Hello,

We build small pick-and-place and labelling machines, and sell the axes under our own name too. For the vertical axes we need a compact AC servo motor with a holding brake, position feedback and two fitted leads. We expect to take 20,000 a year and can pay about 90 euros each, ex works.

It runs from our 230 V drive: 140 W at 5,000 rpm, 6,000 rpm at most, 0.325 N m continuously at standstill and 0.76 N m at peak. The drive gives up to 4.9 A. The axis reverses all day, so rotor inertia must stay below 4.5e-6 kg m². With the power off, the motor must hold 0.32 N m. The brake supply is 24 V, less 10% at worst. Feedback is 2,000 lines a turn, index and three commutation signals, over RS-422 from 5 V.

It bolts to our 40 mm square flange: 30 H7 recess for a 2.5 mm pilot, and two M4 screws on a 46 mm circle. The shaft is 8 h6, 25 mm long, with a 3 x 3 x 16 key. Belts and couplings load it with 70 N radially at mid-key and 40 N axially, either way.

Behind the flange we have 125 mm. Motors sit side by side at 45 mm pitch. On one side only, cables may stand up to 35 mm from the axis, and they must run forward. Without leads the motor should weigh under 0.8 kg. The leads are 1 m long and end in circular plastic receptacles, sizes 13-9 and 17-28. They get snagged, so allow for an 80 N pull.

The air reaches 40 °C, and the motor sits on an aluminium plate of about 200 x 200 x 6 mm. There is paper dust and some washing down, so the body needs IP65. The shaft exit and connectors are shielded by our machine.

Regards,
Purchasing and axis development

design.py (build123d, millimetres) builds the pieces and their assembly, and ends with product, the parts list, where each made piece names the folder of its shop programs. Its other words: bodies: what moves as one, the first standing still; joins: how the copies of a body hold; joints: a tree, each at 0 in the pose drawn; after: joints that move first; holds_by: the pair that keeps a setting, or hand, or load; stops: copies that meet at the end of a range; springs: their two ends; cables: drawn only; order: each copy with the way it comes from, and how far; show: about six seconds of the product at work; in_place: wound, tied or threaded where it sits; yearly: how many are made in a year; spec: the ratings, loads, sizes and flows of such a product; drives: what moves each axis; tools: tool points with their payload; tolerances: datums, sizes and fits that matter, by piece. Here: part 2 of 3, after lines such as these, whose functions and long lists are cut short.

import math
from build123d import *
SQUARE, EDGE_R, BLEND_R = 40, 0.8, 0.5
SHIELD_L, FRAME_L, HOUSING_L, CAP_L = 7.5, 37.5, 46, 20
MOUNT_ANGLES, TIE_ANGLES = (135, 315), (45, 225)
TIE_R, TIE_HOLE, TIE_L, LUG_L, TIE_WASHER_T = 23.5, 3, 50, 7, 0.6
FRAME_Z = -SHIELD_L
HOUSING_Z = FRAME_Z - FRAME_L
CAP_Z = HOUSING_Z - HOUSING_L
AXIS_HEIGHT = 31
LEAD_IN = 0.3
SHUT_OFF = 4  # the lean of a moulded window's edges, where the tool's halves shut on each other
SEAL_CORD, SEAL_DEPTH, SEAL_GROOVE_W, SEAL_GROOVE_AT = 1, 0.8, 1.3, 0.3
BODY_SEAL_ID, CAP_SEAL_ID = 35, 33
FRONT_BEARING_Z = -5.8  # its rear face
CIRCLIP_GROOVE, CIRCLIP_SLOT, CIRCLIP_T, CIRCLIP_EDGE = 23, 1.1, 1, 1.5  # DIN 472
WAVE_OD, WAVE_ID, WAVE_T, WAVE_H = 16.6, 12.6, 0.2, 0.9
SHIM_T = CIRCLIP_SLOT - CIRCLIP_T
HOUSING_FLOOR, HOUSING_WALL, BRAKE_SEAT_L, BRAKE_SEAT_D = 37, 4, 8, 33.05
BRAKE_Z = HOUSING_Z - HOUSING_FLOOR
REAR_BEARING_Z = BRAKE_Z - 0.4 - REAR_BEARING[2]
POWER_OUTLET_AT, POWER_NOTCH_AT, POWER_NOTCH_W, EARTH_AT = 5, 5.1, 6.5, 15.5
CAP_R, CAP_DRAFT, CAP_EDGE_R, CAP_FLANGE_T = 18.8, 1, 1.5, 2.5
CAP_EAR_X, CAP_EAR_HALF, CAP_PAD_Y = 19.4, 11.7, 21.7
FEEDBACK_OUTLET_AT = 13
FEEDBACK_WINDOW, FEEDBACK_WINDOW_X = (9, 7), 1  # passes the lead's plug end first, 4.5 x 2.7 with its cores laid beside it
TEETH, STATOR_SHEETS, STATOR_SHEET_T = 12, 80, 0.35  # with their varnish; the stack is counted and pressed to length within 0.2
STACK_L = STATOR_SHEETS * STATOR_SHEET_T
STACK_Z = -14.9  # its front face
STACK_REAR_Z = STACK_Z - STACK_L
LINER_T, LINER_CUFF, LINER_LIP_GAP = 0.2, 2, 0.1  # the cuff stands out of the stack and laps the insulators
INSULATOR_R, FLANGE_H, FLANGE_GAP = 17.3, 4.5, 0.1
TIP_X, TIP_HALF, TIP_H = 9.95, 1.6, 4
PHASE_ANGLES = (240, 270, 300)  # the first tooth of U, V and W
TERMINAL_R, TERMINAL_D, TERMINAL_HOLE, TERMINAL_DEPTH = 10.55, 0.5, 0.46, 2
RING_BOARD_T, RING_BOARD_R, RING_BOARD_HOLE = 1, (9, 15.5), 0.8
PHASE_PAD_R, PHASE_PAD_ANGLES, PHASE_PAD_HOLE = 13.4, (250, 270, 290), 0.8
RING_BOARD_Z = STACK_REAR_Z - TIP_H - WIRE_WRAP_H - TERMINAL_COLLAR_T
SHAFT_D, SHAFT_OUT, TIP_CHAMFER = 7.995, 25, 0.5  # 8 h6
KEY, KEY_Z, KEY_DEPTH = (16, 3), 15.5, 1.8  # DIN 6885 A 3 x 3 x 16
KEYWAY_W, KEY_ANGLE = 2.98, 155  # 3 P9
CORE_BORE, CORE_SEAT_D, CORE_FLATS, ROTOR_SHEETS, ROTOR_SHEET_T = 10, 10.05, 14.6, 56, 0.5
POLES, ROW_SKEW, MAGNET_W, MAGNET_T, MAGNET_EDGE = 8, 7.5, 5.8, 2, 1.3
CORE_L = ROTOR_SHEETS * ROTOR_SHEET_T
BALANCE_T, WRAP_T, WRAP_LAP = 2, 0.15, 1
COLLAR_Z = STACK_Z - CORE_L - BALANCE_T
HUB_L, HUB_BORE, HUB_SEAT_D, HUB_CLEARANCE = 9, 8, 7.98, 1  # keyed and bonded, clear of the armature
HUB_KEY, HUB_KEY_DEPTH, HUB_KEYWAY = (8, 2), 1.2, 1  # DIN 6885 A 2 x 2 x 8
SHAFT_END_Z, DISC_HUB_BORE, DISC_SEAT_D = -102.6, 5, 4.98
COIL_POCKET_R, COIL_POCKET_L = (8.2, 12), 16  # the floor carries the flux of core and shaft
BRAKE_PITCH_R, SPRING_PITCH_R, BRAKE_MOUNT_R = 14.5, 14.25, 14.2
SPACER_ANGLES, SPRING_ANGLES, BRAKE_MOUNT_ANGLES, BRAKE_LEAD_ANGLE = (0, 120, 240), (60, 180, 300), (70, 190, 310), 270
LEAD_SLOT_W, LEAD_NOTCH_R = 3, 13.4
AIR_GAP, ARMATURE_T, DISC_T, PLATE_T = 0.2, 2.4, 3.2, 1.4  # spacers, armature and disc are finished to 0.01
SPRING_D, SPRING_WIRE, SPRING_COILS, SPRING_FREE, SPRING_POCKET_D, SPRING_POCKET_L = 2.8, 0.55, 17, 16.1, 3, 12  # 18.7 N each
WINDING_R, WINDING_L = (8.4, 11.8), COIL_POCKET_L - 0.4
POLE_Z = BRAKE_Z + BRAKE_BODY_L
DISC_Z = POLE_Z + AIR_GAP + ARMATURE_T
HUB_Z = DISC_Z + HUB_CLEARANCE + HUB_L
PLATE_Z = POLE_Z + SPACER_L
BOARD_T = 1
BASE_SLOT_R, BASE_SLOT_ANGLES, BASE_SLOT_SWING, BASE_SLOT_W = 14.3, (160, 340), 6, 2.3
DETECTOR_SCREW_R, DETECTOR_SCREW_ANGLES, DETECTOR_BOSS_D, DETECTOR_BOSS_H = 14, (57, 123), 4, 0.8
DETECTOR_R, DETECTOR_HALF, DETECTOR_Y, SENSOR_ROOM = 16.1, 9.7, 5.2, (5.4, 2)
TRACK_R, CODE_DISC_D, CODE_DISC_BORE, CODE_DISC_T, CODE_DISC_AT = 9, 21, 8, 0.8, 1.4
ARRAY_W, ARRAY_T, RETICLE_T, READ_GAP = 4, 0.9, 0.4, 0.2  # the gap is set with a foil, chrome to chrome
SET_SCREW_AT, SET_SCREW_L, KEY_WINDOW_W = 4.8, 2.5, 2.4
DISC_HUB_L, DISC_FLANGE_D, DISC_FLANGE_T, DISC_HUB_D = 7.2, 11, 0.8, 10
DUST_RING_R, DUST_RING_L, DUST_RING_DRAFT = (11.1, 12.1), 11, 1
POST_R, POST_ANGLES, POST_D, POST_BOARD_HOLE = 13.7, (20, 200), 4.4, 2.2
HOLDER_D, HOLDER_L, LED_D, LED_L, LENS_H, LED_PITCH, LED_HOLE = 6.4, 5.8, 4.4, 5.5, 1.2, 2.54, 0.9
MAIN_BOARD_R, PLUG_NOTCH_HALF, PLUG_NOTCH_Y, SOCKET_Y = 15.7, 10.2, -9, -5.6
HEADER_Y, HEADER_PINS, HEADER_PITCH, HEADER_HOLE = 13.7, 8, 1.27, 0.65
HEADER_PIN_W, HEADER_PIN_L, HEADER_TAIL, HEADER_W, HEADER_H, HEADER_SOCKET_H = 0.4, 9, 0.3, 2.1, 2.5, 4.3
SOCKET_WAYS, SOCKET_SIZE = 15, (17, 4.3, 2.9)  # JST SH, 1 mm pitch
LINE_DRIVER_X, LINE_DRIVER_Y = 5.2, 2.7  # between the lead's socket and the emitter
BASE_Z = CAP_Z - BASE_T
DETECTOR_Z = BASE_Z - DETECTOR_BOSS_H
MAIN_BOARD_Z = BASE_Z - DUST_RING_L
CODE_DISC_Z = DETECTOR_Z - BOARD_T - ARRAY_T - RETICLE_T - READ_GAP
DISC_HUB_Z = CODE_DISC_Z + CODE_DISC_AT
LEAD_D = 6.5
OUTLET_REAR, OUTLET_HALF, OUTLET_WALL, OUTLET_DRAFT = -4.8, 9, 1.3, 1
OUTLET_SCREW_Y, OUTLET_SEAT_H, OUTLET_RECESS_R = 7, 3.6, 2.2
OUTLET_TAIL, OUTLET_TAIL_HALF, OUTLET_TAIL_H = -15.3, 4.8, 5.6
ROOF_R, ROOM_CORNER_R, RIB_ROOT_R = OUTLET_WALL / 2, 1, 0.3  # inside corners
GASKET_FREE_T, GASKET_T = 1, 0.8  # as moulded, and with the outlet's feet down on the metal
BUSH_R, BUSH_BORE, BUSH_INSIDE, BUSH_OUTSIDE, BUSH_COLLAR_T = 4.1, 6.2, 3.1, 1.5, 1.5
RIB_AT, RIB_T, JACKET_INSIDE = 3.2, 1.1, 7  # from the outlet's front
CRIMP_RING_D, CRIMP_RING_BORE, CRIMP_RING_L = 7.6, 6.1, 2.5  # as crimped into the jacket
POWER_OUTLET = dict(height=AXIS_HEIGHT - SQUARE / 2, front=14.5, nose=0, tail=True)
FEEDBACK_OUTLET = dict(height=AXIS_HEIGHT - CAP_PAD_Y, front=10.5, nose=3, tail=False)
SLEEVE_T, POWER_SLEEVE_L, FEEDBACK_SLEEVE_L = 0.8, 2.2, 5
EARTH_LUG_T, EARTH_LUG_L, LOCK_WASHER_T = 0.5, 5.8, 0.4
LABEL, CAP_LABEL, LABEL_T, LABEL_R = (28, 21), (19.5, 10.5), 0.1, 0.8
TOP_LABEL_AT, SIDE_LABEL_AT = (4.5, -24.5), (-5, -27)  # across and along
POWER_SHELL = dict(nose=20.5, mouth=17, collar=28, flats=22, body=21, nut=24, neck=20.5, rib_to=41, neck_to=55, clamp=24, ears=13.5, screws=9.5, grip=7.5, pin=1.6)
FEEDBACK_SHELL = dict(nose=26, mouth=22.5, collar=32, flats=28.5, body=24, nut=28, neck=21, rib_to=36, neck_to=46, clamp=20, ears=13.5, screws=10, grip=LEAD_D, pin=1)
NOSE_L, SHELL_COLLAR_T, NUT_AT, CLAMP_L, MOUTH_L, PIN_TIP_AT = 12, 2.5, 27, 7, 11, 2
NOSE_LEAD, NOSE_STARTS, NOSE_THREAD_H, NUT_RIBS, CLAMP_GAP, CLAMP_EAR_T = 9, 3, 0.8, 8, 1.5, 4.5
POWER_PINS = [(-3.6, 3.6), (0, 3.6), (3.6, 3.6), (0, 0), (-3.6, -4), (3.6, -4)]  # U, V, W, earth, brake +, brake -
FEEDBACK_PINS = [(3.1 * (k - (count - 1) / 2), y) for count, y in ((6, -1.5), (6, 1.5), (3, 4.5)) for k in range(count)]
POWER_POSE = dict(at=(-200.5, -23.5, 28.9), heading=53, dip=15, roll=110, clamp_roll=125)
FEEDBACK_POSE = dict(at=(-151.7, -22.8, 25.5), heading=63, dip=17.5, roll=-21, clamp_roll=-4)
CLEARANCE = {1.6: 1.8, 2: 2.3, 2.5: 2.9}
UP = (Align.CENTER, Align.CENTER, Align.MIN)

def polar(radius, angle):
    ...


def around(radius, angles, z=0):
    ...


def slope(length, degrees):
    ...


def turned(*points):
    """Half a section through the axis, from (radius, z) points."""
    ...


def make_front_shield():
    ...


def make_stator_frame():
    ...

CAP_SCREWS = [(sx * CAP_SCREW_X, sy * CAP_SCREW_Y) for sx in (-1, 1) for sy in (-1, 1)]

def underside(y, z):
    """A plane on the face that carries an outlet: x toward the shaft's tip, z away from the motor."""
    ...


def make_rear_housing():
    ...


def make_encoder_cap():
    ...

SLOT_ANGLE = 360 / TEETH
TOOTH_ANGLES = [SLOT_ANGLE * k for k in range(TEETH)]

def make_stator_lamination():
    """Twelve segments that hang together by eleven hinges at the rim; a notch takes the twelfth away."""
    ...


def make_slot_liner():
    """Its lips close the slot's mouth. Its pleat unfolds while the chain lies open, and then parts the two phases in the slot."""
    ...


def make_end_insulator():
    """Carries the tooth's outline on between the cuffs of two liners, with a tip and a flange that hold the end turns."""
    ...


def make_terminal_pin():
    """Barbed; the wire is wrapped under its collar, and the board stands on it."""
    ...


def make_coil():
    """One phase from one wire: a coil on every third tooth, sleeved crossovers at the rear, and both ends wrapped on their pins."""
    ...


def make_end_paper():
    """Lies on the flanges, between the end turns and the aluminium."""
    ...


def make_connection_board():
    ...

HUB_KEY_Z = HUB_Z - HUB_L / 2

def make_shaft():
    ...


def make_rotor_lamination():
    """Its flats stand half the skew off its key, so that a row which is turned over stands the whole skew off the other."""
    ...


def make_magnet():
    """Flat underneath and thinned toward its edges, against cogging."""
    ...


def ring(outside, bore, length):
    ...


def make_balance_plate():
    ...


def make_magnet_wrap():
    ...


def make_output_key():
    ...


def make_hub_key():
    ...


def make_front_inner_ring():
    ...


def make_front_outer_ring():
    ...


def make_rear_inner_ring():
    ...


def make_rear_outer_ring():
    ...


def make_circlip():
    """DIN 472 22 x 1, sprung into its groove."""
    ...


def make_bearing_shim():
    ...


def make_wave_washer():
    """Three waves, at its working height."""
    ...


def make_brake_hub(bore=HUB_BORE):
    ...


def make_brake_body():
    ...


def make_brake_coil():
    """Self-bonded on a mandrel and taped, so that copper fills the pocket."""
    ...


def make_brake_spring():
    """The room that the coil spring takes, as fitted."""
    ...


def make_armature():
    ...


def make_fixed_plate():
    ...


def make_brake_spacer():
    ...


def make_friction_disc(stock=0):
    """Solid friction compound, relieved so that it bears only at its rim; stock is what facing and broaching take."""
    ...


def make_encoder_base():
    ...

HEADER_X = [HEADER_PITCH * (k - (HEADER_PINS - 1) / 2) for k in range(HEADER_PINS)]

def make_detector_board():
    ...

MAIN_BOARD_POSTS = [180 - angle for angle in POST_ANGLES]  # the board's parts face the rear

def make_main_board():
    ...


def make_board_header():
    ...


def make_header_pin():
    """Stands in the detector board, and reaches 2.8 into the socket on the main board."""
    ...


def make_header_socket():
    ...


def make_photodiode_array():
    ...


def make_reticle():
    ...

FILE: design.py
def make_emitter():
    """A point source at the focus of its lens."""
    with BuildPart() as led:
        with BuildSketch(Plane.XZ):
            with BuildLine():
                Polyline((0, LED_L), (0, 0), (LED_D / 2, 0), (LED_D / 2, LED_L - LENS_H))
                TangentArc((0, LED_L), (LED_D / 2, LED_L - LENS_H), tangent=(1, 0))
            make_face()
        revolve(axis=Axis.Z)
        with Locations(*[(side * LED_PITCH / 2, 0, -BOARD_T - 1) for side in (-1, 1)]):
            Box(0.5, 0.5, BOARD_T + 1, align=UP)
    return led.part


def make_line_driver():
    """SO-16, with its leads along x."""
    with BuildPart() as chip:
        Box(3.9, 9.9, 1.75, align=UP)
        with Locations(*[(0, 1.27 * (k - 3.5)) for k in range(8)]):
            Box(6, 0.4, 0.8, align=UP)
    return chip.part


def make_lead_socket():
    wide, deep, high = SOCKET_SIZE
    with BuildPart() as socket:
        Box(wide, deep, high, align=UP)
        with Locations((0, -1, 0.6)):
            Box(wide - 1, deep, high - 1, align=UP, mode=Mode.SUBTRACT)
        with Locations((wide / 4, -1, 0.3)):
            Box(1, deep, 1, align=UP, mode=Mode.SUBTRACT)  # keyway
    return socket.part


def make_lead_plug():
    wide, deep, high = SOCKET_SIZE
    with BuildPart() as plug:
        with Locations((0, -1, 0.6)):
            Box(wide - 1, deep, high - 1, align=UP)
        with Locations((wide / 4, -1, 0.35)):
            Box(0.9, deep, 1, align=UP)  # key
        with Locations((0, -deep / 2 - 0.6, 0.2)):
            Box(wide, 1.2, high - 0.2, align=UP)  # grip
    return plug.part


def disc_hub_outline():
    """The outside, from the front face to the rear."""
    pilot, seat = CODE_DISC_BORE / 2 - 0.05, -CODE_DISC_AT - CODE_DISC_T
    return [(pilot - LEAD_IN, 0), (pilot, -LEAD_IN), (pilot, seat), (DISC_FLANGE_D / 2, seat), (DISC_FLANGE_D / 2, seat - DISC_FLANGE_T), (DISC_HUB_D / 2, seat - DISC_FLANGE_T), (DISC_HUB_D / 2, -DISC_HUB_L)]


def make_disc_hub():
    with BuildPart() as hub:
        revolve(turned((DISC_HUB_BORE / 2, 0), *disc_hub_outline(), (DISC_HUB_BORE / 2, -DISC_HUB_L)), Axis.Z)
        with BuildSketch(Plane.YZ):
            with Locations((0, -SET_SCREW_AT)):
                Circle(2.5 / 2)  # M2.5
        extrude(amount=DISC_HUB_D, mode=Mode.SUBTRACT)
    return hub.part


def make_code_disc():
    return ring(CODE_DISC_D, CODE_DISC_BORE, CODE_DISC_T)


def key_window():
    """Through it a hex key holds the disc hub at its index, and tightens the set screw, while the encoder runs."""
    key = DISC_HUB_Z - SET_SCREW_AT - MAIN_BOARD_Z
    with BuildPart() as window:
        with BuildSketch():
            with PolarLocations(sum(DUST_RING_R) / 2, 1, KEY_ANGLE):
                Rectangle(2 * KEY_WINDOW_W, KEY_WINDOW_W + 2 * slope(key, SHUT_OFF))
        extrude(amount=key + KEY_WINDOW_W / 2, taper=SHUT_OFF)
    return window.part


def make_dust_ring():
    """From the face that carries the main board (z = 0) to the foot on the base."""
    (inner, outer), lean = DUST_RING_R, slope(DUST_RING_L, DUST_RING_DRAFT)
    with BuildPart() as dust:
        revolve(turned((inner - lean, 0), (outer + lean, 0), (outer, DUST_RING_L), (inner, DUST_RING_L)), Axis.Z)
        with BuildSketch():
            with PolarLocations(POST_R, 2, POST_ANGLES[0]):
                Circle(POST_D / 2)
        extrude(amount=DUST_RING_L, taper=DUST_RING_DRAFT)
        with BuildSketch():
            with Locations((0, TRACK_R)):
                Circle(HOLDER_D / 2)  # holds the emitter over the track
        extrude(amount=HOLDER_L, taper=DUST_RING_DRAFT)
        with Locations(*around(POST_R, POST_ANGLES)):
            Cone(CLEARANCE[2] / 2 + lean, CLEARANCE[2] / 2, DUST_RING_L, align=UP, mode=Mode.SUBTRACT)
        with Locations((0, TRACK_R)):
            Cone(LED_D / 2 + 0.08, LED_D / 2 + 0.02, HOLDER_L, align=UP, mode=Mode.SUBTRACT)
        add(key_window(), mode=Mode.SUBTRACT)
        with BuildSketch(Plane.XY.offset(DUST_RING_L)):
            Rectangle(2 * DETECTOR_HALF + 0.6, SQUARE, align=(Align.CENTER, Align.MIN))  # bridges the detector board
        extrude(amount=-DETECTOR_BOSS_H - BOARD_T - 0.2, mode=Mode.SUBTRACT)
        with BuildSketch(Plane.XY.offset(DUST_RING_L)):
            Rectangle(SENSOR_ROOM[0], SQUARE, align=(Align.CENTER, Align.MIN))
        extrude(amount=-DETECTOR_BOSS_H - BOARD_T - SENSOR_ROOM[1], mode=Mode.SUBTRACT)
    return dust.part


# ======== Outlets
def outlet_plan(size, inset=0):
    """The outlet seen from below; its nose is the bevel of the front corners."""
    rear, front, half, bevel = OUTLET_REAR + inset, size["front"] - inset, OUTLET_HALF - inset, max(size["nose"] - 0.6 * inset, 0)
    side = [(front - bevel, half), (front, half - bevel)] if bevel else [(front, half)]
    with BuildSketch() as plan:
        Polygon((rear, -half), *[(x, -y) for x, y in side], *reversed(side), (rear, half), align=None)
        fillet(plan.vertices(), 1.8 - inset)
    return plan.sketch


def outlet_tail(inset=0):
    """The low tail that covers the earth screw."""
    with BuildSketch() as plan:
        with Locations(((OUTLET_TAIL + OUTLET_TAIL_HALF) / 2, 0)):
            SlotOverall(OUTLET_TAIL_HALF - OUTLET_TAIL - 2 * inset, 2 * (OUTLET_TAIL_HALF - inset))
    return plan.sketch


def screw_recesses(radius):
    with BuildSketch() as recesses:
        with Locations((0, -OUTLET_SCREW_Y - radius), (0, OUTLET_SCREW_Y + radius)):
            SlotCenterToCenter(2 * radius, 2 * radius, rotation=90)
    return recesses.sketch


def lead_height(size):
    return size["height"] - OUTLET_WALL - BUSH_R


def bush_start(size):
    return size["front"] - BUSH_INSIDE


def jacket_end(size):
    return size["front"] - JACKET_INSIDE


def crimp_ring_at(size):
    """The ring's front face, which bears on the outlet's rib."""
    return size["front"] - RIB_AT - RIB_T


def arch(size, radius, start):
    """An arch round the lead that widens down to the motor's face, from start to the end of the bush."""
    half, rise = polar(radius, SHUT_OFF)
    spring = lead_height(size) + rise
    foot = half + slope(spring, SHUT_OFF)
    with BuildPart() as shape:
        with BuildSketch(Plane.YZ.offset(start)):
            with BuildLine():
                Polyline((-half, spring), (-foot, 0), (foot, 0), (half, spring))
                ThreePointArc((half, spring), (0, lead_height(size) + radius), (-half, spring))
            make_face()
        extrude(amount=size["front"] + BUSH_OUTSIDE - start)
    return shape.part


def room_plan(size):
    """The hollow between the outlet's walls and its screw bosses, with all its corners rounded."""
    with BuildSketch() as plan:
        add(outlet_plan(size, OUTLET_WALL))
        add(screw_recesses(OUTLET_RECESS_R + OUTLET_WALL), mode=Mode.SUBTRACT)
        offset(amount=-ROOM_CORNER_R)
        offset(amount=ROOM_CORNER_R)
    return plan.sketch


def hollow(plan, depth):
    """A drafted hollow over the gasket, rounded into its roof."""
    with BuildPart() as room:
        extrude(Pos(0, 0, GASKET_T) * plan, amount=depth, taper=OUTLET_DRAFT)
        fillet(room.edges().group_by(Axis.Z)[-1], ROOF_R)
    return room.part


def outlet_room(size):
    """What the outlet encloses: the hollow between its walls, screw bosses and rib, and the arches for jacket and bush."""
    roof, rib = size["height"] - OUTLET_WALL, crimp_ring_at(size)
    with BuildPart() as room:
        add(hollow(room_plan(size), roof - GASKET_T))
        with BuildSketch(Plane.XY.offset(roof)):
            with Locations((rib, 0)):
                Rectangle(RIB_T, SQUARE, align=(Align.MIN, Align.CENTER))  # the rib that takes a pull on the lead
        extrude(amount=-roof, taper=OUTLET_DRAFT / 2, mode=Mode.SUBTRACT)
        fillet(room.edges(Select.NEW).filter_by(lambda e: e.center().Z > GASKET_T + 0.01 and e.center().X < rib + RIB_T / 2), RIB_ROOT_R)  # the root that this pull stretches
        if size["tail"]:
            add(hollow(outlet_tail(OUTLET_WALL), OUTLET_TAIL_H - OUTLET_WALL - GASKET_T / 2))
        add(arch(size, LEAD_D / 2, jacket_end(size)))
        add(arch(size, BUSH_R - 0.1, bush_start(size)))
    return room.part


def outlet(size):
    rim = Pos(0, 0, GASKET_T)
    with BuildPart() as cover:
        extrude(rim * outlet_plan(size), amount=size["height"] - GASKET_T, taper=OUTLET_DRAFT)
        fillet(cover.edges().group_by(Axis.Z)[-1], EDGE_R)
        if size["tail"]:
            extrude(rim * outlet_tail(), amount=OUTLET_TAIL_H - GASKET_T / 2, taper=OUTLET_DRAFT)
        add(outlet_room(size), mode=Mode.SUBTRACT)
        with BuildSketch(Plane.XY.offset(GASKET_T)):
            add(screw_recesses(OUTLET_RECESS_R))
            add(outlet_plan(size), mode=Mode.INTERSECT)
        extrude(amount=-GASKET_T, taper=OUTLET_DRAFT)  # feet: the screws clamp plastic on metal, outside the seal
        extrude(Pos(0, 0, OUTLET_SEAT_H) * screw_recesses(OUTLET_RECESS_R), amount=size["height"], taper=-OUTLET_DRAFT, mode=Mode.SUBTRACT)
        with Locations((0, -OUTLET_SCREW_Y), (0, OUTLET_SCREW_Y)):
            Cylinder(CLEARANCE[2] / 2, OUTLET_SEAT_H, align=UP, mode=Mode.SUBTRACT)
    return cover.part


def make_power_outlet():
    return outlet(POWER_OUTLET)


def make_feedback_outlet():
    return outlet(FEEDBACK_OUTLET)


def outlet_seal(size, grommet, sleeve_l):
    """A gasket under the outlet, in one with the bush that the outlet squeezes onto the lead, and with a grommet for the cores; as moulded."""
    with BuildPart() as seal:
        extrude(outlet_plan(size), amount=GASKET_FREE_T)
        if size["tail"]:
            extrude(outlet_tail(), amount=GASKET_FREE_T)
            with BuildSketch():
                add(outlet_tail(OUTLET_WALL))  # the earth lug lies on bare metal
                with Locations((grommet.bounding_box().min.X - 0.2, 0)):
                    Rectangle(SQUARE, SQUARE, align=(Align.MIN, Align.CENTER), mode=Mode.SUBTRACT)
            extrude(amount=GASKET_FREE_T, mode=Mode.SUBTRACT)
        extrude(screw_recesses(OUTLET_RECESS_R + 0.1), amount=GASKET_FREE_T, mode=Mode.SUBTRACT)
        extrude(grommet, amount=-sleeve_l)
        extrude(offset(grommet, -SLEEVE_T, mode=Mode.PRIVATE), amount=size["height"], both=True, mode=Mode.SUBTRACT)
        with BuildSketch(Plane.YZ.offset(jacket_end(size))):
            with Locations((0, lead_height(size))):
                Circle(CRIMP_RING_D / 2)  # a bed for the ring and the jacket
        extrude(amount=JACKET_INSIDE - BUSH_INSIDE, mode=Mode.SUBTRACT)
        add(arch(size, BUSH_R, bush_start(size)))
        with Locations((bush_start(size), 0, 0)):
            Box(BUSH_COLLAR_T, 2 * BUSH_R + 1.4, lead_height(size) + BUSH_R / 2, align=(Align.MIN, Align.CENTER, Align.MIN))  # keeps the bush between rib and wall
        with BuildSketch(Plane.YZ.offset(bush_start(size))):
            with Locations((0, lead_height(size))):
                Circle(BUSH_BORE / 2)
        extrude(amount=BUSH_INSIDE + BUSH_OUTSIDE, mode=Mode.SUBTRACT)
    return seal.part


def make_power_seal():
    return outlet_seal(POWER_OUTLET, Pos(POWER_OUTLET_AT - POWER_NOTCH_AT, 0) * Circle(POWER_NOTCH_W / 2), POWER_SLEEVE_L)


def make_feedback_seal():
    return outlet_seal(FEEDBACK_OUTLET, Pos(FEEDBACK_WINDOW_X, 0) * SlotOverall(*FEEDBACK_WINDOW), FEEDBACK_SLEEVE_L)


def make_crimp_ring():
    return ring(CRIMP_RING_D, CRIMP_RING_BORE, CRIMP_RING_L)


def make_earth_lug():
    with BuildPart() as lug:
        with BuildSketch():
            Circle(2.75)
            Rectangle(5, 2, align=(Align.MIN, Align.CENTER))
            Circle(1.6, mode=Mode.SUBTRACT)
        extrude(amount=EARTH_LUG_T)
        with Locations((EARTH_LUG_L - 1.3, 0, 1.1)):
            Cylinder(1.05, 2.6, rotation=(0, 90, 0))  # crimp barrel
    return lug.part


def label(size):
    with BuildPart() as film:
        with BuildSketch():
            RectangleRounded(*size, LABEL_R)
        extrude(amount=LABEL_T)
    return film.part


def make_label():
    return label(LABEL)


def make_cap_label():
    return label(CAP_LABEL)


# ======== Connectors, as bought
def receptacle(shell, pins):
    root = shell["nose"] / 2 - NOSE_THREAD_H / 2
    with BuildPart() as housing:
        with BuildSketch(Plane.XY.offset(NOSE_L)):
            Circle(shell["collar"] / 2)
            Rectangle(shell["flats"], shell["collar"], mode=Mode.INTERSECT)
        extrude(amount=SHELL_COLLAR_T)
        revolve(turned((0, 0), (root, 0), (root, NOSE_L), (shell["body"] / 2, NOSE_L), (shell["body"] / 2, NUT_AT + 6), (0, NUT_AT + 6)), Axis.Z)
        crest = turned((root - 0.2, 0.05), (root + NOSE_THREAD_H, 0.45), (root + NOSE_THREAD_H, 1.15), (root - 0.2, 1.55))
        ridge = sweep(crest, Edge.make_helix(NOSE_LEAD, 0.7 * NOSE_LEAD, root), is_frenet=True, mode=Mode.PRIVATE)
        with PolarLocations(0, NOSE_STARTS):
            add(ridge)  # the coupling ring's quick thread
        Cylinder(shell["mouth"] / 2, MOUTH_L, align=UP, mode=Mode.SUBTRACT)
        with PolarLocations(shell["mouth"] / 2, 5, 10):
            Box(1.2, 1.6, MOUTH_L, align=UP, mode=Mode.SUBTRACT)  # keyways
        with Locations(*pins):
            Hole(shell["pin"] / 2)
    return housing.part


def clamp_half(shell, side):
    """One jaw of the cable clamp: a smooth arch on the backshell, or the saddle with an ear for each screw."""
    with BuildSketch(Plane.XY.offset(shell["neck_to"])) as jaw:
        if side > 0:
            Circle(shell["clamp"] / 2)
            RectangleRounded(2 * shell["ears"], 2 * CLAMP_EAR_T + CLAMP_GAP, 2)
        else:
            Ellipse(shell["ears"], shell["clamp"] / 2)
        Circle(shell["grip"] / 2, mode=Mode.SUBTRACT)
        with Locations((0, side * (SQUARE + CLAMP_GAP) / 2)):
            Rectangle(SQUARE, SQUARE, mode=Mode.INTERSECT)
        if side > 0:
            with Locations((-shell["screws"], CLAMP_GAP / 2 + CLAMP_EAR_T), (shell["screws"], CLAMP_GAP / 2 + CLAMP_EAR_T)):
                Rectangle(5.8, SQUARE, align=(Align.CENTER, Align.MIN), mode=Mode.SUBTRACT)  # seats for the screws' heads
    return jaw.sketch


def clamp_holes(shell, d):
    with BuildSketch(Plane.XZ) as holes:
        with Locations(*[(side * shell["screws"], shell["neck_to"] + CLAMP_L / 2) for side in (-1, 1)]):
            Circle(d / 2)
    return holes.sketch


def backshell(shell):
    nut, neck, body = shell["nut"] / 2, shell["neck"] / 2, shell["body"] / 2
    with BuildPart() as back:
        revolve(turned((body, NUT_AT), (nut, NUT_AT), (nut, NUT_AT + 1.5), (nut - 1, NUT_AT + 2), (nut - 1, shell["rib_to"] + 1), (neck, shell["rib_to"] + 3), (neck - 0.5, shell["neck_to"]),
                       (LEAD_D / 2 + 1, shell["neck_to"]), (LEAD_D / 2 + 1, shell["neck_to"] - 2), (neck - 2.5, shell["neck_to"] - 2), (body - 2, NUT_AT + 6), (body, NUT_AT + 6)), Axis.Z)
        with BuildSketch(Plane.XY.offset(NUT_AT + 1)):
            with PolarLocations(nut - 0.85, NUT_RIBS, 180 / NUT_RIBS):
                RectangleRounded(1.5, 2.4, 0.6)  # grip ribs
        extrude(amount=shell["rib_to"] - NUT_AT - 1)
        extrude(clamp_half(shell, -1), amount=CLAMP_L)
        extrude(clamp_holes(shell, 3), amount=SQUARE, both=True, mode=Mode.SUBTRACT)
    return back.part


def saddle(shell):
    with BuildPart() as jaw:
        extrude(clamp_half(shell, 1), amount=CLAMP_L)
        extrude(clamp_holes(shell, 3.3), amount=SQUARE, both=True, mode=Mode.SUBTRACT)
    return jaw.part


def contact_pin(shell):
    with BuildPart() as pin:
        Cylinder(shell["pin"] / 2, NUT_AT + 6 - PIN_TIP_AT, align=UP)
        fillet(pin.edges().group_by(Axis.Z)[0], 0.4 * shell["pin"])
    return pin.part


def make_power_receptacle():
    return receptacle(POWER_SHELL, POWER_PINS)


def make_feedback_receptacle():
    return receptacle(FEEDBACK_SHELL, FEEDBACK_PINS)


def make_power_backshell():
    return backshell(POWER_SHELL)


def make_feedback_backshell():
    return backshell(FEEDBACK_SHELL)


def make_power_saddle():
    return saddle(POWER_SHELL)


def make_feedback_saddle():
    return saddle(FEEDBACK_SHELL)


def make_power_pin():
    return contact_pin(POWER_SHELL)


def make_feedback_pin():
    return contact_pin(FEEDBACK_SHELL)


# ======== Screws, washers and O-rings, as bought
def pan_screw(d, length):
    """ISO 7045."""
    head_d, head_h = {1.6: (3.2, 1.3), 2: (4, 1.6), 3: (5.6, 2.4)}[d]
    with BuildPart() as screw:
        Cylinder(head_d / 2, head_h, align=UP)
        fillet(screw.edges().group_by(Axis.Z)[-1], head_h / 2)
        Cylinder(d / 2, length, align=(Align.CENTER, Align.CENTER, Align.MAX))
        with Locations(Pos(0, 0, head_h), Pos(0, 0, head_h) * Rot(0, 0, 90)):
            Box(d, d / 4, head_h, mode=Mode.SUBTRACT)
    return screw.part


def socket_screw(d, length):
    """ISO 4762."""
    head_d, key = {2: (3.8, 1.5), 2.5: (4.5, 2)}[d]
    with BuildPart() as screw:
        Cylinder(head_d / 2, d, align=UP)
        chamfer(screw.edges().group_by(Axis.Z)[-1], 0.2)
        Cylinder(d / 2, length, align=(Align.CENTER, Align.CENTER, Align.MAX))
        with BuildSketch(Plane.XY.offset(d)):
            RegularPolygon(key / 2, 6, major_radius=False)
        extrude(amount=-0.55 * d, mode=Mode.SUBTRACT)
    return screw.part


def make_set_screw():
    with BuildPart() as screw:
        Cylinder(2.5 / 2, SET_SCREW_L, align=(Align.CENTER, Align.CENTER, Align.MAX))
        with BuildSketch():
            RegularPolygon(0.65, 6, major_radius=False)
        extrude(amount=-1, mode=Mode.SUBTRACT)
    return screw.part


def make_tie_washer():
    with BuildPart() as washer:
        add(ring(4.6, 2.6, TIE_WASHER_T))
        Box(3, 0.3, TIE_WASHER_T, align=(Align.MIN, Align.CENTER, Align.MIN), mode=Mode.SUBTRACT)
    return washer.part


def make_lock_washer():
    return ring(6, 3.2, LOCK_WASHER_T)


def o_ring(bore):
    with BuildPart() as seal:
        Torus((bore + SEAL_CORD) / 2, SEAL_CORD / 2)
    return seal.part


# ======== Places: the motor lies along +x, its mounting face at x = 0
MOTOR = Plane(origin=(0, 0, AXIS_HEIGHT), x_dir=(0, 1, 0), z_dir=(1, 0, 0)).location
ROTOR = MOTOR * Rot(0, 0, KEY_ANGLE)
REARWARD, TURNED_OVER = Rot(0, 180, 0), Rot(180, 0, 0)
ROW_SIDES = (Location(), TURNED_OVER)
STACK_ENDS = ((STACK_Z, Location()), (STACK_REAR_Z, TURNED_OVER))
POWER_SEAT = MOTOR * underside(SQUARE / 2, HOUSING_Z - POWER_OUTLET_AT).location
FEEDBACK_SEAT = MOTOR * underside(CAP_PAD_Y, CAP_Z - FEEDBACK_OUTLET_AT).location
EARTH_SEAT = POWER_SEAT * Pos(POWER_OUTLET_AT - EARTH_AT, 0, 0)
DETECTOR = MOTOR * Pos(0, 0, DETECTOR_Z) * REARWARD
MAIN_BOARD = MOTOR * Pos(0, 0, MAIN_BOARD_Z) * REARWARD
SOCKET = MAIN_BOARD * Pos(0, SOCKET_Y, BOARD_T)


def connector_place(pose, roll):
    way = Vector(*polar(math.cos(math.radians(pose["dip"])), pose["heading"]), -math.sin(math.radians(pose["dip"])))
    return Plane(origin=pose["at"], x_dir=Vector(0, 0, 1).cross(way), z_dir=way).location * Rot(0, 0, -pose[roll])


POWER_FACE, POWER_CLAMP = connector_place(POWER_POSE, "roll"), connector_place(POWER_POSE, "clamp_roll")
FEEDBACK_FACE, FEEDBACK_CLAMP = connector_place(FEEDBACK_POSE, "roll"), connector_place(FEEDBACK_POSE, "clamp_roll")


def on_axis(z, turn=0):
    return MOTOR * Pos(0, 0, z) * Rot(0, 0, turn)


def on_rotor(z, turn=0):
    return on_axis(z, KEY_ANGLE + turn)


def clamp_screw_places(place, shell):
    return [place * Pos(side * shell["screws"], CLAMP_GAP / 2 + CLAMP_EAR_T, shell["neck_to"] + CLAMP_L / 2) * Rot(-90, 0, 0) for side in (-1, 1)]


if __name__ == "__main__":
    stator_sheet, rotor_sheet, liner, coil, magnet = make_stator_lamination(), make_rotor_lamination(), make_slot_liner(), make_coil(), make_magnet()
    insulator, balance_plate, spring, spacer = make_end_insulator(), make_balance_plate(), make_brake_spring(), make_brake_spacer()
    end_paper, terminal_pin, crimp_ring = make_end_paper(), make_terminal_pin(), make_crimp_ring()
    power_pin, feedback_pin, tie_washer = make_power_pin(), make_feedback_pin(), make_tie_washer()
    header_pin, line_driver = make_header_pin(), make_line_driver()
    assembly = Compound(children=[
        MOTOR * make_front_shield(),  # Front shield-1
        on_axis(FRAME_Z) * make_stator_frame(),  # Stator frame-1
        on_axis(HOUSING_Z) * make_rear_housing(),  # Rear housing-1
        on_axis(CAP_Z) * make_encoder_cap(),  # Encoder cap-1
        on_axis(FRAME_Z - SEAL_GROOVE_AT - SEAL_GROOVE_W / 2) * o_ring(BODY_SEAL_ID),  # Body O-ring-1
        on_axis(CAP_Z - SEAL_DEPTH / 2) * o_ring(CAP_SEAL_ID),  # Cap O-ring-1
        *[MOTOR * Pos(at) * REARWARD * tie_washer for at in around(TIE_R, TIE_ANGLES, HOUSING_Z - LUG_L)],  # Tie washer
        *[MOTOR * Pos(at) * REARWARD * socket_screw(2.5, TIE_L) for at in around(TIE_R, TIE_ANGLES, HOUSING_Z - LUG_L - TIE_WASHER_T)],  # Tie screw
        *[MOTOR * Pos(x, y, CAP_Z - CAP_FLANGE_T) * REARWARD * pan_screw(1.6, 6) for x, y in CAP_SCREWS],  # Cap screw
        *[on_axis(STACK_Z - STATOR_SHEET_T * (k + 1)) * stator_sheet for k in range(STATOR_SHEETS)],  # Stator lamination
        *[on_axis(STACK_REAR_Z - LINER_CUFF, angle) * liner for angle in TOOTH_ANGLES],  # Slot liner
        *[on_axis(z, angle) * side * insulator for z, side in STACK_ENDS for angle in TOOTH_ANGLES],  # End insulator
        *[on_axis(STACK_REAR_Z - TIP_H, angle) * TURNED_OVER * Pos(TERMINAL_R, 0) * terminal_pin for angle in TOOTH_ANGLES],  # Terminal pin
        *[on_axis(STACK_Z - STACK_L / 2, angle) * coil for angle in PHASE_ANGLES],  # Stator coil
        *[on_axis(z) * side * Pos(0, 0, FLANGE_H) * end_paper for z, side in STACK_ENDS],  # End paper
        on_axis(RING_BOARD_Z) * REARWARD * make_connection_board(),  # Connection board-1
        ROTOR * make_shaft(),  # Shaft-1
        ROTOR * Pos(SHAFT_D / 2 - KEY_DEPTH, 0, KEY_Z) * Rot(0, 90, 0) * make_output_key(),  # Output key-1
        *[on_rotor(STACK_REAR_Z + ROTOR_SHEET_T * (k + row)) * ROW_SIDES[row] * rotor_sheet for k in range(ROTOR_SHEETS) for row in [2 * k // ROTOR_SHEETS]],  # Rotor lamination
        *[on_rotor(STACK_REAR_Z + row * CORE_L / 2, (0.5 - row) * ROW_SKEW + 360 * k / POLES) * magnet for row in (0, 1) for k in range(POLES)],  # Rotor magnet
        *[on_rotor(z) * balance_plate for z in (COLLAR_Z, STACK_Z)],  # Balance plate
        on_rotor(COLLAR_Z + BALANCE_T - WRAP_LAP) * make_magnet_wrap(),  # Magnet wrap-1
        on_rotor(FRONT_BEARING_Z) * make_front_inner_ring(),  # Front bearing inner ring-1
        on_axis(FRONT_BEARING_Z) * make_front_outer_ring(),  # Front bearing outer ring-1
        on_axis(FRONT_BEARING_Z - SHIM_T) * make_bearing_shim(),  # Bearing shim-1
        on_axis(FRONT_BEARING_Z - CIRCLIP_SLOT) * make_circlip(),  # Circlip-1
        on_rotor(REAR_BEARING_Z) * make_rear_inner_ring(),  # Rear bearing inner ring-1
        on_axis(REAR_BEARING_Z) * make_rear_outer_ring(),  # Rear bearing outer ring-1
        on_axis(REAR_BEARING_Z - WAVE_H) * make_wave_washer(),  # Wave washer-1
        ROTOR * Pos(HUB_BORE / 2 - HUB_KEY_DEPTH, 0, HUB_KEY_Z) * Rot(0, 90, 0) * make_hub_key(),  # Hub key-1
        on_rotor(HUB_Z - HUB_L) * make_brake_hub(),  # Brake hub-1
        on_axis(BRAKE_Z) * make_brake_body(),  # Brake body-1
        on_axis(POLE_Z - COIL_POCKET_L) * make_brake_coil(),  # Brake coil-1
        *[MOTOR * Pos(at) * spring for at in around(SPRING_PITCH_R, SPRING_ANGLES, POLE_Z - SPRING_POCKET_L)],  # Brake spring
        *[MOTOR * Pos(at) * spacer for at in around(BRAKE_PITCH_R, SPACER_ANGLES, POLE_Z)],  # Brake spacer
        on_axis(POLE_Z + AIR_GAP) * make_armature(),  # Armature-1
        on_rotor(DISC_Z) * make_friction_disc(),  # Friction disc-1
        on_axis(PLATE_Z) * make_fixed_plate(),  # Fixed plate-1
        *[MOTOR * Pos(at) * pan_screw(2, 10) for at in around(BRAKE_PITCH_R, SPACER_ANGLES, PLATE_Z + PLATE_T)],  # Plate screw
        *[MOTOR * Pos(at) * REARWARD * socket_screw(2, 8) for at in around(BRAKE_MOUNT_R, BRAKE_MOUNT_ANGLES, BRAKE_Z - HOUSING_WALL)],  # Brake screw
        on_axis(CAP_Z) * make_encoder_base(),  # Encoder base-1
        *[MOTOR * Pos(at) * REARWARD * pan_screw(2, 6) for at in around(BASE_SLOT_R, BASE_SLOT_ANGLES, BASE_Z)],  # Base screw
        DETECTOR * make_detector_board(),  # Detector board-1
        DETECTOR * Pos(0, TRACK_R, BOARD_T) * make_photodiode_array(),  # Photodiode array-1
        DETECTOR * Pos(0, TRACK_R, BOARD_T + ARRAY_T) * make_reticle(),  # Reticle-1
        DETECTOR * Pos(0, HEADER_Y, BOARD_T) * make_board_header(),  # Board header-1
        *[DETECTOR * Pos(x, HEADER_Y, -HEADER_TAIL) * header_pin for x in HEADER_X],  # Header pin

        *[DETECTOR * Pos(at) * pan_screw(1.6, 4) for at in around(DETECTOR_SCREW_R, DETECTOR_SCREW_ANGLES, BOARD_T)],  # Detector screw
        on_rotor(DISC_HUB_Z) * make_disc_hub(),  # Disc hub-1
        on_rotor(CODE_DISC_Z - CODE_DISC_T) * make_code_disc(),  # Code disc-1
        ROTOR * Pos(DISC_SEAT_D / 2 + SET_SCREW_L, 0, DISC_HUB_Z - SET_SCREW_AT) * Rot(0, 90, 0) * make_set_screw(),  # Set screw-1
        on_axis(MAIN_BOARD_Z) * make_dust_ring(),  # Dust ring-1
        MAIN_BOARD * make_main_board(),  # Main board-1
        *[MAIN_BOARD * Pos(side * LINE_DRIVER_X, LINE_DRIVER_Y, BOARD_T) * line_driver for side in (-1, 1)],  # Line driver
        MOTOR * Pos(0, TRACK_R, MAIN_BOARD_Z) * make_emitter(),  # Emitter-1
        MOTOR * Pos(0, HEADER_Y, MAIN_BOARD_Z) * make_header_socket(),  # Header socket-1
        SOCKET * make_lead_socket(),  # Lead socket-1
        SOCKET * make_lead_plug(),  # Lead plug-1
        *[MAIN_BOARD * Pos(at) * pan_screw(2, 14) for at in around(POST_R, MAIN_BOARD_POSTS, BOARD_T)],  # Board screw
        EARTH_SEAT * make_earth_lug(),  # Earth lug-1
        EARTH_SEAT * Pos(0, 0, EARTH_LUG_T) * make_lock_washer(),  # Earth washer-1
        EARTH_SEAT * Pos(0, 0, EARTH_LUG_T + LOCK_WASHER_T) * pan_screw(3, 4),  # Earth screw-1
        POWER_SEAT * make_power_seal(),  # Power outlet seal-1
        POWER_SEAT * make_power_outlet(),  # Power outlet-1
        FEEDBACK_SEAT * make_feedback_seal(),  # Feedback outlet seal-1
        FEEDBACK_SEAT * make_feedback_outlet(),  # Feedback outlet-1
        *[seat * Pos(crimp_ring_at(size), 0, lead_height(size)) * Rot(0, -90, 0) * crimp_ring for seat, size in ((POWER_SEAT, POWER_OUTLET), (FEEDBACK_SEAT, FEEDBACK_OUTLET))],  # Crimp ring
        *[seat * Pos(0, side * OUTLET_SCREW_Y, OUTLET_SEAT_H) * pan_screw(2, 6) for seat in (POWER_SEAT, FEEDBACK_SEAT) for side in (-1, 1)],  # Outlet screw
        MOTOR * Pos(TOP_LABEL_AT[0], SQUARE / 2, TOP_LABEL_AT[1]) * Rot(-90, 0, 90) * make_label(),  # Rating label-1
        MOTOR * Pos(-SQUARE / 2, *SIDE_LABEL_AT) * Rot(0, -90, 0) * make_label(),  # Name label-1
        on_axis(CAP_Z - CAP_L) * REARWARD * make_cap_label(),  # Cap label-1
        POWER_FACE * make_power_receptacle(),  # Power receptacle-1
        *[POWER_FACE * Pos(x, y, PIN_TIP_AT) * power_pin for x, y in POWER_PINS],  # Power pin
        POWER_CLAMP * make_power_backshell(),  # Power backshell-1
        POWER_CLAMP * make_power_saddle(),  # Power saddle-1
        FEEDBACK_FACE * make_feedback_receptacle(),  # Feedback receptacle-1
        *[FEEDBACK_FACE * Pos(x, y, PIN_TIP_AT) * feedback_pin for x, y in FEEDBACK_PINS],  # Feedback pin
        FEEDBACK_CLAMP * make_feedback_backshell(),  # Feedback backshell-1
        FEEDBACK_CLAMP * make_feedback_saddle(),  # Feedback saddle-1
        *[place * pan_screw(3, 12) for place in clamp_screw_places(POWER_CLAMP, POWER_SHELL) + clamp_screw_places(FEEDBACK_CLAMP, FEEDBACK_SHELL)],  # Clamp screw
    ])


# ======== Wiring
def at(place, *point):
    return (place * Pos(*point)).position


def cable(d, finish, points):
    """A cable through these points; it leaves each one toward its neighbours."""
    points = [Vector(p) for p in points]
    legs = [(b - a).normalized() for a, b in zip(points, points[1:])]
    ways = [(a + b).normalized() for a, b in zip(legs[:1] + legs, legs + legs[-1:])]
    return {"d": d, "finish": finish, "through": [["frame", [round(v, 2) for v in p], [round(v, 3) for v in way]] for p, way in zip(points, ways)]}


POWER_LOOP = [(-10, -2, 5), (11, 0, 5), (34, 10, 7.5), (51, 30, 10), (62, 58, 10), (66, 93, 10), (60, 121, 10), (42, 138, 10), (6, 140, 10), (-36, 127, 9.5), (-77, 107, 9.5), (-116, 83, 9.5), (-141, 60, 6),
              (-149, 37, 3.3), (-153.5, 16, 3.9), (-160, -2, 3.3), (-156, -20, 3.3), (-139, -36, 3.3), (-116, -51, 3.3), (-85, -62, 3.3), (-48, -62, 3.3), (-15, -53, 3.3), (16, -37, 3.3), (34, -24, 6), (45, -9, 11.5),
              (52, 15, 16), (52, 40, 17), (44, 61, 17), (26, 75, 16.5), (-7, 78, 16), (-42, 73, 15.5), (-78, 66, 15), (-105, 58, 15), (-133, 53, 10.4), (-153.5, 36.5, 10.4)]
FEEDBACK_LOOP = [(-83, 1, 5.2), (-71, 5.5, 5), (-52, 13, 4), (-15, 14, 4), (15, 15, 6), (34, 23, 9.5), (53, 52, 8.8), (61, 91, 3.5), (59, 119, 3.3), (43, 135, 3.3), (17, 138, 3.3), (-24, 129, 3.3), (-65, 112, 3.3),
                 (-106, 88, 3.3), (-132, 62, 3.3), (-142, 37, 3.3), (-147.5, 13.5, 3.3), (-152, -3, 3.4), (-148.5, -18.5, 3.5), (-133.5, -34.5, 8.5), (-116, -51, 10), (-84, -60, 9.5), (-48, -62, 10), (-17, -57, 10), (14, -47, 10),
                 (38, -31, 7), (52, -9, 3.5), (55, 18, 3.3), (50, 40, 3.3), (33, 61, 3.3), (-5, 71, 3.3), (-55, 70, 3.3), (-88, 60, 4), (-111, 46, 6)]
POWER_CORE_D, BRAKE_CORE_D, SIGNAL_CORE_D = 1.3, 1, 0.7  # 0.5, 0.25 and 0.08 mm2
SLACK_R, SLACK_TURN, SLACK_Z = 14.3, 3.9, -100
POWER_LEAD, FEEDBACK_LEAD = (POWER_SEAT, POWER_OUTLET, POWER_LOOP, POWER_FACE, POWER_SHELL), (FEEDBACK_SEAT, FEEDBACK_OUTLET, FEEDBACK_LOOP, FEEDBACK_FACE, FEEDBACK_SHELL)


def lead_path(seat, size, loop, face, shell):
    start = [at(seat, x, 0, lead_height(size)) for x in (jacket_end(size), size["front"] + BUSH_OUTSIDE)]
    end = [at(face, 0, 0, z) for z in (shell["neck_to"] + CLAMP_L + 3, shell["neck_to"], shell["neck_to"] - 6)]
    return start + [Vector(p) for p in loop] + end


def core(d, colour, lead, pin, inside):
    """One unbroken core: from its terminal in the motor, along the jacket, to its pin. inside runs from the jacket's end to that terminal."""
    path, (*_, face, shell), (x, y) = lead_path(*lead), lead, pin
    lay = inside[0] - path[0]
    laid = [p + Vector(0, 0, 1).cross(after - before).normalized() * lay.Y + Vector(0, 0, lay.Z) for before, p, after in zip(path, path[1:-3], path[2:])]
    fan = [at(face, x * f, y * f, z) for f, z in ((0.3, shell["neck_to"] + CLAMP_L + 3), (0.3, shell["neck_to"]), (0.3, shell["neck_to"] - 6.5), (1, NUT_AT + 6.5), (1, NUT_AT + 6))]
    return cable(d, colour, inside[::-1] + laid + fan)


def lead_sleeve():
    """Heat-shrink tube on the power lead, under the connector's clamp and behind it."""
    return cable(POWER_SHELL["grip"], "black rubber", [POWER_LOOP[-1], *[at(POWER_FACE, 0, 0, POWER_SHELL["neck_to"] + z) for z in (CLAMP_L + 3, CLAMP_L, 0)]])


def out_of_power_outlet(across, behind, high):
    """From the end of the jacket, round a bend and up through the housing's notch."""
    x, z = POWER_OUTLET_AT - POWER_NOTCH_AT - behind, lead_height(POWER_OUTLET) + high
    return [at(POWER_SEAT, jacket_end(POWER_OUTLET), across, z), *[at(POWER_SEAT, x + 4.5 - polar(4.5, a)[1], across, z - 4.5 + polar(4.5, a)[0]) for a in (0, 30, 60, 90)], at(POWER_SEAT, x, across, -POWER_SLEEVE_L)]


def phase_core(angle, side, colour, pin):
    """Lies flat on the back of the connection board, and is soldered to its plated eye."""
    (x, y), z = polar(PHASE_PAD_R, angle), RING_BOARD_Z - RING_BOARD_T - POWER_CORE_D / 2
    fan = [at(MOTOR, x * f, y - out, z) for f, out in ((0.36, 3), (0.6, 1.4), (1, 0))]
    return core(POWER_CORE_D, colour, POWER_LEAD, pin, out_of_power_outlet(side * POWER_CORE_D, HOUSING_Z - POWER_NOTCH_AT - z, 0) + fan)


def brake_core(side, pin):
    """Lies in the notches of fixed plate and armature, clear of the disc, and is soldered and sleeved to the coil's end in the body's slot."""
    run = LEAD_NOTCH_R + 0.9
    way = [(run + 0.9, PLATE_Z + PLATE_T + 1.7), (run, PLATE_Z + PLATE_T - 0.3), (run, DISC_Z), (run, POLE_Z - 1), (run - 0.7, POLE_Z - 4), (WINDING_R[1], POLE_Z - 6.5)]
    return core(BRAKE_CORE_D, "blue plastic", POWER_LEAD, pin, out_of_power_outlet(0.6 * side, 1.3, 1.3) + [at(MOTOR * Rot(0, 0, BRAKE_LEAD_ANGLE), r, -0.6 * side, z) for r, z in way])


def earth_core(pin):
    """Lies in a bow, so that it is the last core to come taut."""
    barrel = POWER_OUTLET_AT - EARTH_AT + EARTH_LUG_L
    bow = [(jacket_end(POWER_OUTLET), 2, lead_height(POWER_OUTLET) + 1.2), (3.5, 2.5, 7.8), (-0.5, 2.6, 6.4), (-2.2, 1.9, 3.2), (barrel, 0.3, 1.6)]
    return core(POWER_CORE_D, "green plastic", POWER_LEAD, pin, [at(POWER_SEAT, *p) for p in bow])


def in_cap(radius, along, z):
    """A point in the room round the dust ring; along is measured on its arc, from the bottom."""
    return at(MOTOR, *polar(radius, 270 + math.degrees(along / SLACK_R)), z)


def signal_core(way):
    """Makes one slack turn beside the dust ring, so that the cap comes back far enough to reach the plug."""
    across, row = (way // 3 - 2) * 0.75, (way % 3 - 1) * 0.75
    pin, z, r = way - (SOCKET_WAYS - 1) / 2, lead_height(FEEDBACK_OUTLET) + row, SLACK_R - row
    bend = [at(FEEDBACK_SEAT, 2.5 - row - polar(3.5, a)[1], across, z - 3.5 + polar(3.5, a)[0]) for a in (0, 45, 90)]
    bend += [at(FEEDBACK_SEAT, 2.3 - polar(3.3 + row, a)[0], across, SLACK_R + 3.3 - CAP_PAD_Y - polar(3.3 + row, a)[1]) for a in (0, 45)]
    turn = [in_cap(r, SLACK_TURN - polar(SLACK_TURN + across, a)[0], SLACK_Z + polar(SLACK_TURN + across, a)[1]) for a in range(0, 181, 45)]
    back, plug = 2 * SLACK_TURN + across, SOCKET_SIZE[1] / 2 + 1.2
    fan = [in_cap(r, back, MAIN_BOARD_Z + 1.5), in_cap(SLACK_R + 0.6, (2 * back + pin) / 3, MAIN_BOARD_Z - 1.6), at(SOCKET, -pin - 0.1 * (back - pin), -plug - 2, 1.9), at(SOCKET, -pin, -plug, 1.5)]
    return core(SIGNAL_CORE_D, "white plastic", FEEDBACK_LEAD, FEEDBACK_PINS[way], [at(FEEDBACK_SEAT, jacket_end(FEEDBACK_OUTLET), across, z), *bend, *turn, *fan])


# ======== Product
def copies(name, count):
    return [f"{name}-{k + 1}" for k in range(count)]


def way(place, *direction):
    return [round(v, 4) for v in at(place, *direction) - place.position]


def put(names, source, travel):
    return {"put": [names] if isinstance(names, str) else names, "from": source, "travel": travel}


def made(folder, material, finish, **more):
    return {"folder": folder, "material": material, "finish": finish, **more}


def bought(name, material, finish, grams, **more):
    return {"bought": name, "material": material, "finish": finish, "grams": grams, **more}


def connector_pieces(name, unit, grams, pin_grams):
    jaw = {"Power": POWER_SHELL, "Feedback": FEEDBACK_SHELL}[name]
    threads = [{"male": False, "d": 3, "pitch": 0.5, "from": [side * jaw["screws"], -CLAMP_GAP / 2, jaw["neck_to"] + CLAMP_L / 2], "to": [side * jaw["screws"], -CLAMP_GAP / 2 - CLAMP_EAR_T - 2, jaw["neck_to"] + CLAMP_L / 2]} for side in (-1, 1)]
    return {f"{name} receptacle": bought(unit, "PA6-GF30 V0", "black plastic", grams), f"{name} backshell": bought(unit, "PA6-GF30 V0", "black plastic", 7, threads=threads),
            f"{name} saddle": bought(unit, "PA6-GF30 V0", "black plastic", 1.5), f"{name} pin": bought(unit, "brass C260", "gold", pin_grams)}


FRONT, REAR, BELOW = [1, 0, 0], [-1, 0, 0], [0, 0, -1]
STATOR_STACK, ROTOR_STACK = copies("Stator lamination", STATOR_SHEETS), copies("Rotor lamination", ROTOR_SHEETS)
COILS, LINERS, MAGNETS = copies("Stator coil", len(PHASE_ANGLES)), copies("Slot liner", TEETH), copies("Rotor magnet", 2 * POLES)
INSULATORS, TERMINALS = copies("End insulator", 2 * TEETH), copies("Terminal pin", TEETH)
PHASE_TEETH = {name: [(round(angle / SLOT_ANGLE) + k) % TEETH for k in range(0, TEETH, 3)] for name, angle in zip(COILS, PHASE_ANGLES)}
POWER_UNIT = ["Power receptacle-1", *copies("Power pin", len(POWER_PINS)), "Power backshell-1", "Power saddle-1"]
FEEDBACK_UNIT = ["Feedback receptacle-1", *copies("Feedback pin", len(FEEDBACK_PINS)), "Feedback backshell-1", "Feedback saddle-1"]
REAR_BEARING_NAME, LEAD_CONNECTOR = "ball bearing 606-2Z, 6 x 17 x 6", "wire-to-board connector, 1 mm pitch (SH pattern), 15 ways, side entry, keyed, 50 V 1 A, 105 C"
HEADER_NAME, HEADER = "pin header 1 x 8, 1.27 mm pitch, pins 9 mm", copies("Header pin", HEADER_PINS)

product = {
    "name": "AC servo motor, 40 mm flange, 140 W, with holding brake",
    "yearly": 20000,
    "pieces": {
        "Front shield": made("front_shield", "aluminium A380", "aluminium"),
        "Stator frame": made("stator_frame", "aluminium 6063-T6", "black paint"),
        "Rear housing": made("rear_housing", "aluminium A380", "aluminium"),
        "Encoder cap": made("encoder_cap", "aluminium A380", "#a9a7ab paint"),
        "Stator lamination": made("stator_lamination", "electrical steel M270-35A", "dark steel"),
        "End insulator": made("end_insulator", "PBT-GF30 V0", "white plastic"),
        "Connection board": made("connection_board", "FR4", "green"),
        "Shaft": made("shaft", "steel C45", "bright steel"),
        "Rotor lamination": made("rotor_lamination", "electrical steel M400-50A", "dark steel"),
        "Balance plate": made("balance_plate", "brass C260", "brass"),
        "Brake hub": made("brake_hub", "sintered steel", "dark steel"),
        "Brake body": made("brake_body", "sintered steel", "zinc steel"),  # plain iron powder, without carbon
        "Brake spring": made("brake_spring", "spring steel", "bright steel"),
        "Brake spacer": made("brake_spacer", "stainless steel 303", "stainless steel"),  # not magnetic, so that the flux crosses the air gap
        "Armature": made("armature", "steel DC01", "nickel"),
        "Friction disc": made("friction_disc", "bakelite", "brown plastic"),  # a fibre-filled phenolic compound for holding brakes, with a static friction of 0.45 or more on steel
        "Fixed plate": made("fixed_plate", "steel DC01", "nickel"),
        "Encoder base": made("encoder_base", "aluminium A380", "aluminium"),
        "Detector board": made("detector_board", "FR4", "green"),
        "Main board": made("main_board", "FR4", "green"),
        "Disc hub": made("disc_hub", "aluminium 6061-T6", "aluminium"),
        "Dust ring": made("dust_ring", "PBT-GF30", "black plastic"),
        "Power outlet": made("power_outlet", "PBT-GF30 V0", "black plastic"),
        "Feedback outlet": made("feedback_outlet", "PBT-GF30 V0", "black plastic"),
        "Power outlet seal": made("power_seal", "rubber NBR", "black rubber"),
        "Feedback outlet seal": made("feedback_seal", "rubber NBR", "black rubber"),
        "Rating label": made("label", "PET", "white plastic"),
        "Name label": made("label", "PET", "#c9ccd6 plastic"),
        "Cap label": made("cap_label", "PET", "#d8cc9c plastic"),
        "Stator coil": bought("enamelled copper winding wire 0.315 mm, class F, motor coil of 4 x 68 turns, 4.6 ohm", "copper", "copper", 14.6),
        "Slot liner": bought("aramid slot paper 0.2 mm, creased", "card", "#e8dcb8 plastic", 0.15),
        "End paper": made("end_paper", "card", "#e8dcb8 plastic"),  # aramid paper
        "Terminal pin": bought("barbed coil terminal pin 0.5 mm with collar, tinned, 5 A", "phosphor bronze", "tin", 0.012),
        "Rotor magnet": bought("neodymium magnet N48SH, loaf 5.8 x 2 x 14", "neodymium", "nickel", 1.08),
        "Magnet wrap": bought("glass-fibre banding tape 0.15 mm with epoxy", "fabric", "#d9c98a plastic", 0.5),
        "Brake coil": bought("self-bonding enamelled copper winding wire 0.17 mm, taped brake coil of 1360 turns, 65 ohm, 24 V 8.9 W", "copper", "copper", 17.6),
        "Output key": bought("parallel key DIN6885 A 3 x 3 x 16, steel C45", "steel C45", "bright steel", 1.08),
        "Hub key": bought("parallel key DIN6885 A 2 x 2 x 8, steel C45", "steel C45", "bright steel", 0.24),
        "Front bearing inner ring": {"bought": "BEARING 608"},
        "Front bearing outer ring": {"bought": "BEARING 608"},
        "Rear bearing inner ring": bought(REAR_BEARING_NAME, "bearing steel 100Cr6", "bright steel", 1.7),
        "Rear bearing outer ring": bought(REAR_BEARING_NAME, "bearing steel 100Cr6", "bright steel", 4.3),
        "Circlip": bought("bore circlip DIN 472 22 x 1, groove 23 x 1.1", "spring steel", "blackened spring steel", 1),
        "Bearing shim": bought("shim ring DIN 988 16 x 22 x 0.1", "spring steel", "bright steel", 0.14),
        "Wave washer": bought("wave spring washer for bearing 606, 16.6 x 12.6 x 0.2, free height 1.35, 21 N at 0.9", "spring steel", "bright steel", 0.14, flexible=True),
        "Code disc": bought("chrome-on-glass code disc 21 x 8 x 0.8, 2000 lines, index and three commutation tracks", "glass", "clear", 0.6),
        "Reticle": bought("chrome-on-glass reticle 4 x 4 x 0.4, quadrature gratings for 2000 lines, index and commutation windows", "glass", "clear", 0.016),
        "Photodiode array": bought("encoder photodiode array with comparators, six channels, clear QFN 4 x 4 x 0.9, 5 V, 125 C", "glass", "black plastic", 0.04),
        "Emitter": bought("collimated infrared LED for encoders, point source with lens, 4.4 x 5.5, beam within 1.5 degrees, 850 nm, 20 mA, 125 C", "glass", "clear", 0.2),
        "Line driver": bought("quad RS-422 line driver, SO-16, 5 V, 125 C", "glass", "black plastic", 0.15),
        "Board header": bought(HEADER_NAME, "PBT-GF30", "black plastic", 0.08),
        "Header pin": bought(HEADER_NAME, "brass C260", "gold", 0.012),
        "Header socket": bought("female header 1 x 8, 1.27 mm pitch, 4.3 high, 1 A", "PBT-GF30", "black plastic", 0.17),
        "Lead socket": bought(LEAD_CONNECTOR, "PA6", "#e8e0c8 plastic", 0.3),
        "Lead plug": bought(LEAD_CONNECTOR, "PA6", "white plastic", 0.2),
        "Crimp ring": bought("strain relief crimp ring for 6.5 mm cable, 2.5 long, holds 100 N", "brass C260", "tin", 0.3),
        "Earth lug": bought("bare ring terminal 0.5 mm2, M3", "copper", "tin", 0.2),
        "Earth washer": bought("serrated lock washer DIN 6798 A M3", "spring steel", "zinc steel", 0.06),
        "Tie washer": bought("narrow spring lock washer for M2.5 socket screws, 2.6 x 4.6 x 0.6", "spring steel", "bright steel", 0.05),
        "Body O-ring": {"bought": "ORING 35x1"},
        "Cap O-ring": {"bought": "ORING 33x1"},
        "Tie screw": {"bought": "ISO4762 M2.5x50", "finish": "bright steel"},
        "Brake screw": {"bought": "ISO4762 M2x8"},
        "Cap screw": {"bought": "ISO7045 M1.6x6", "finish": "bright steel"},
        "Detector screw": {"bought": "ISO7045 M1.6x4"},
        "Base screw": {"bought": "ISO7045 M2x6"},
        "Outlet screw": {"bought": "ISO7045 M2x6", "finish": "bright steel"},
        "Plate screw": {"bought": "ISO7045 M2x10"},
        "Board screw": {"bought": "ISO7045 M2x14"},
        "Earth screw": {"bought": "ISO7045 M3x4"},
        "Clamp screw": {"bought": "ISO7045 M3x12", "finish": "bright steel"},
        "Set screw": {"bought": "ISO4026 M2.5x2.5"},
        **connector_pieces("Power", "circular plastic connector 13-9, free-hanging receptacle with pins and cable clamp, 600 V 13 A", 9, 0.4),
        **connector_pieces("Feedback", "circular plastic connector 17-28, free-hanging receptacle with pins and cable clamp, 250 V 5 A", 12, 0.15),
    },
    "bodies": {
        "frame": ["Front shield-1"],
        "rotor": ["Shaft-1", "Output key-1", *ROTOR_STACK, *MAGNETS, *copies("Balance plate", 2), "Magnet wrap-1", "Front bearing inner ring-1", "Rear bearing inner ring-1",
                  "Hub key-1", "Brake hub-1", "Disc hub-1", "Code disc-1", "Set screw-1"],
        "armature": ["Armature-1"],
        "brake disc": ["Friction disc-1"],
    },
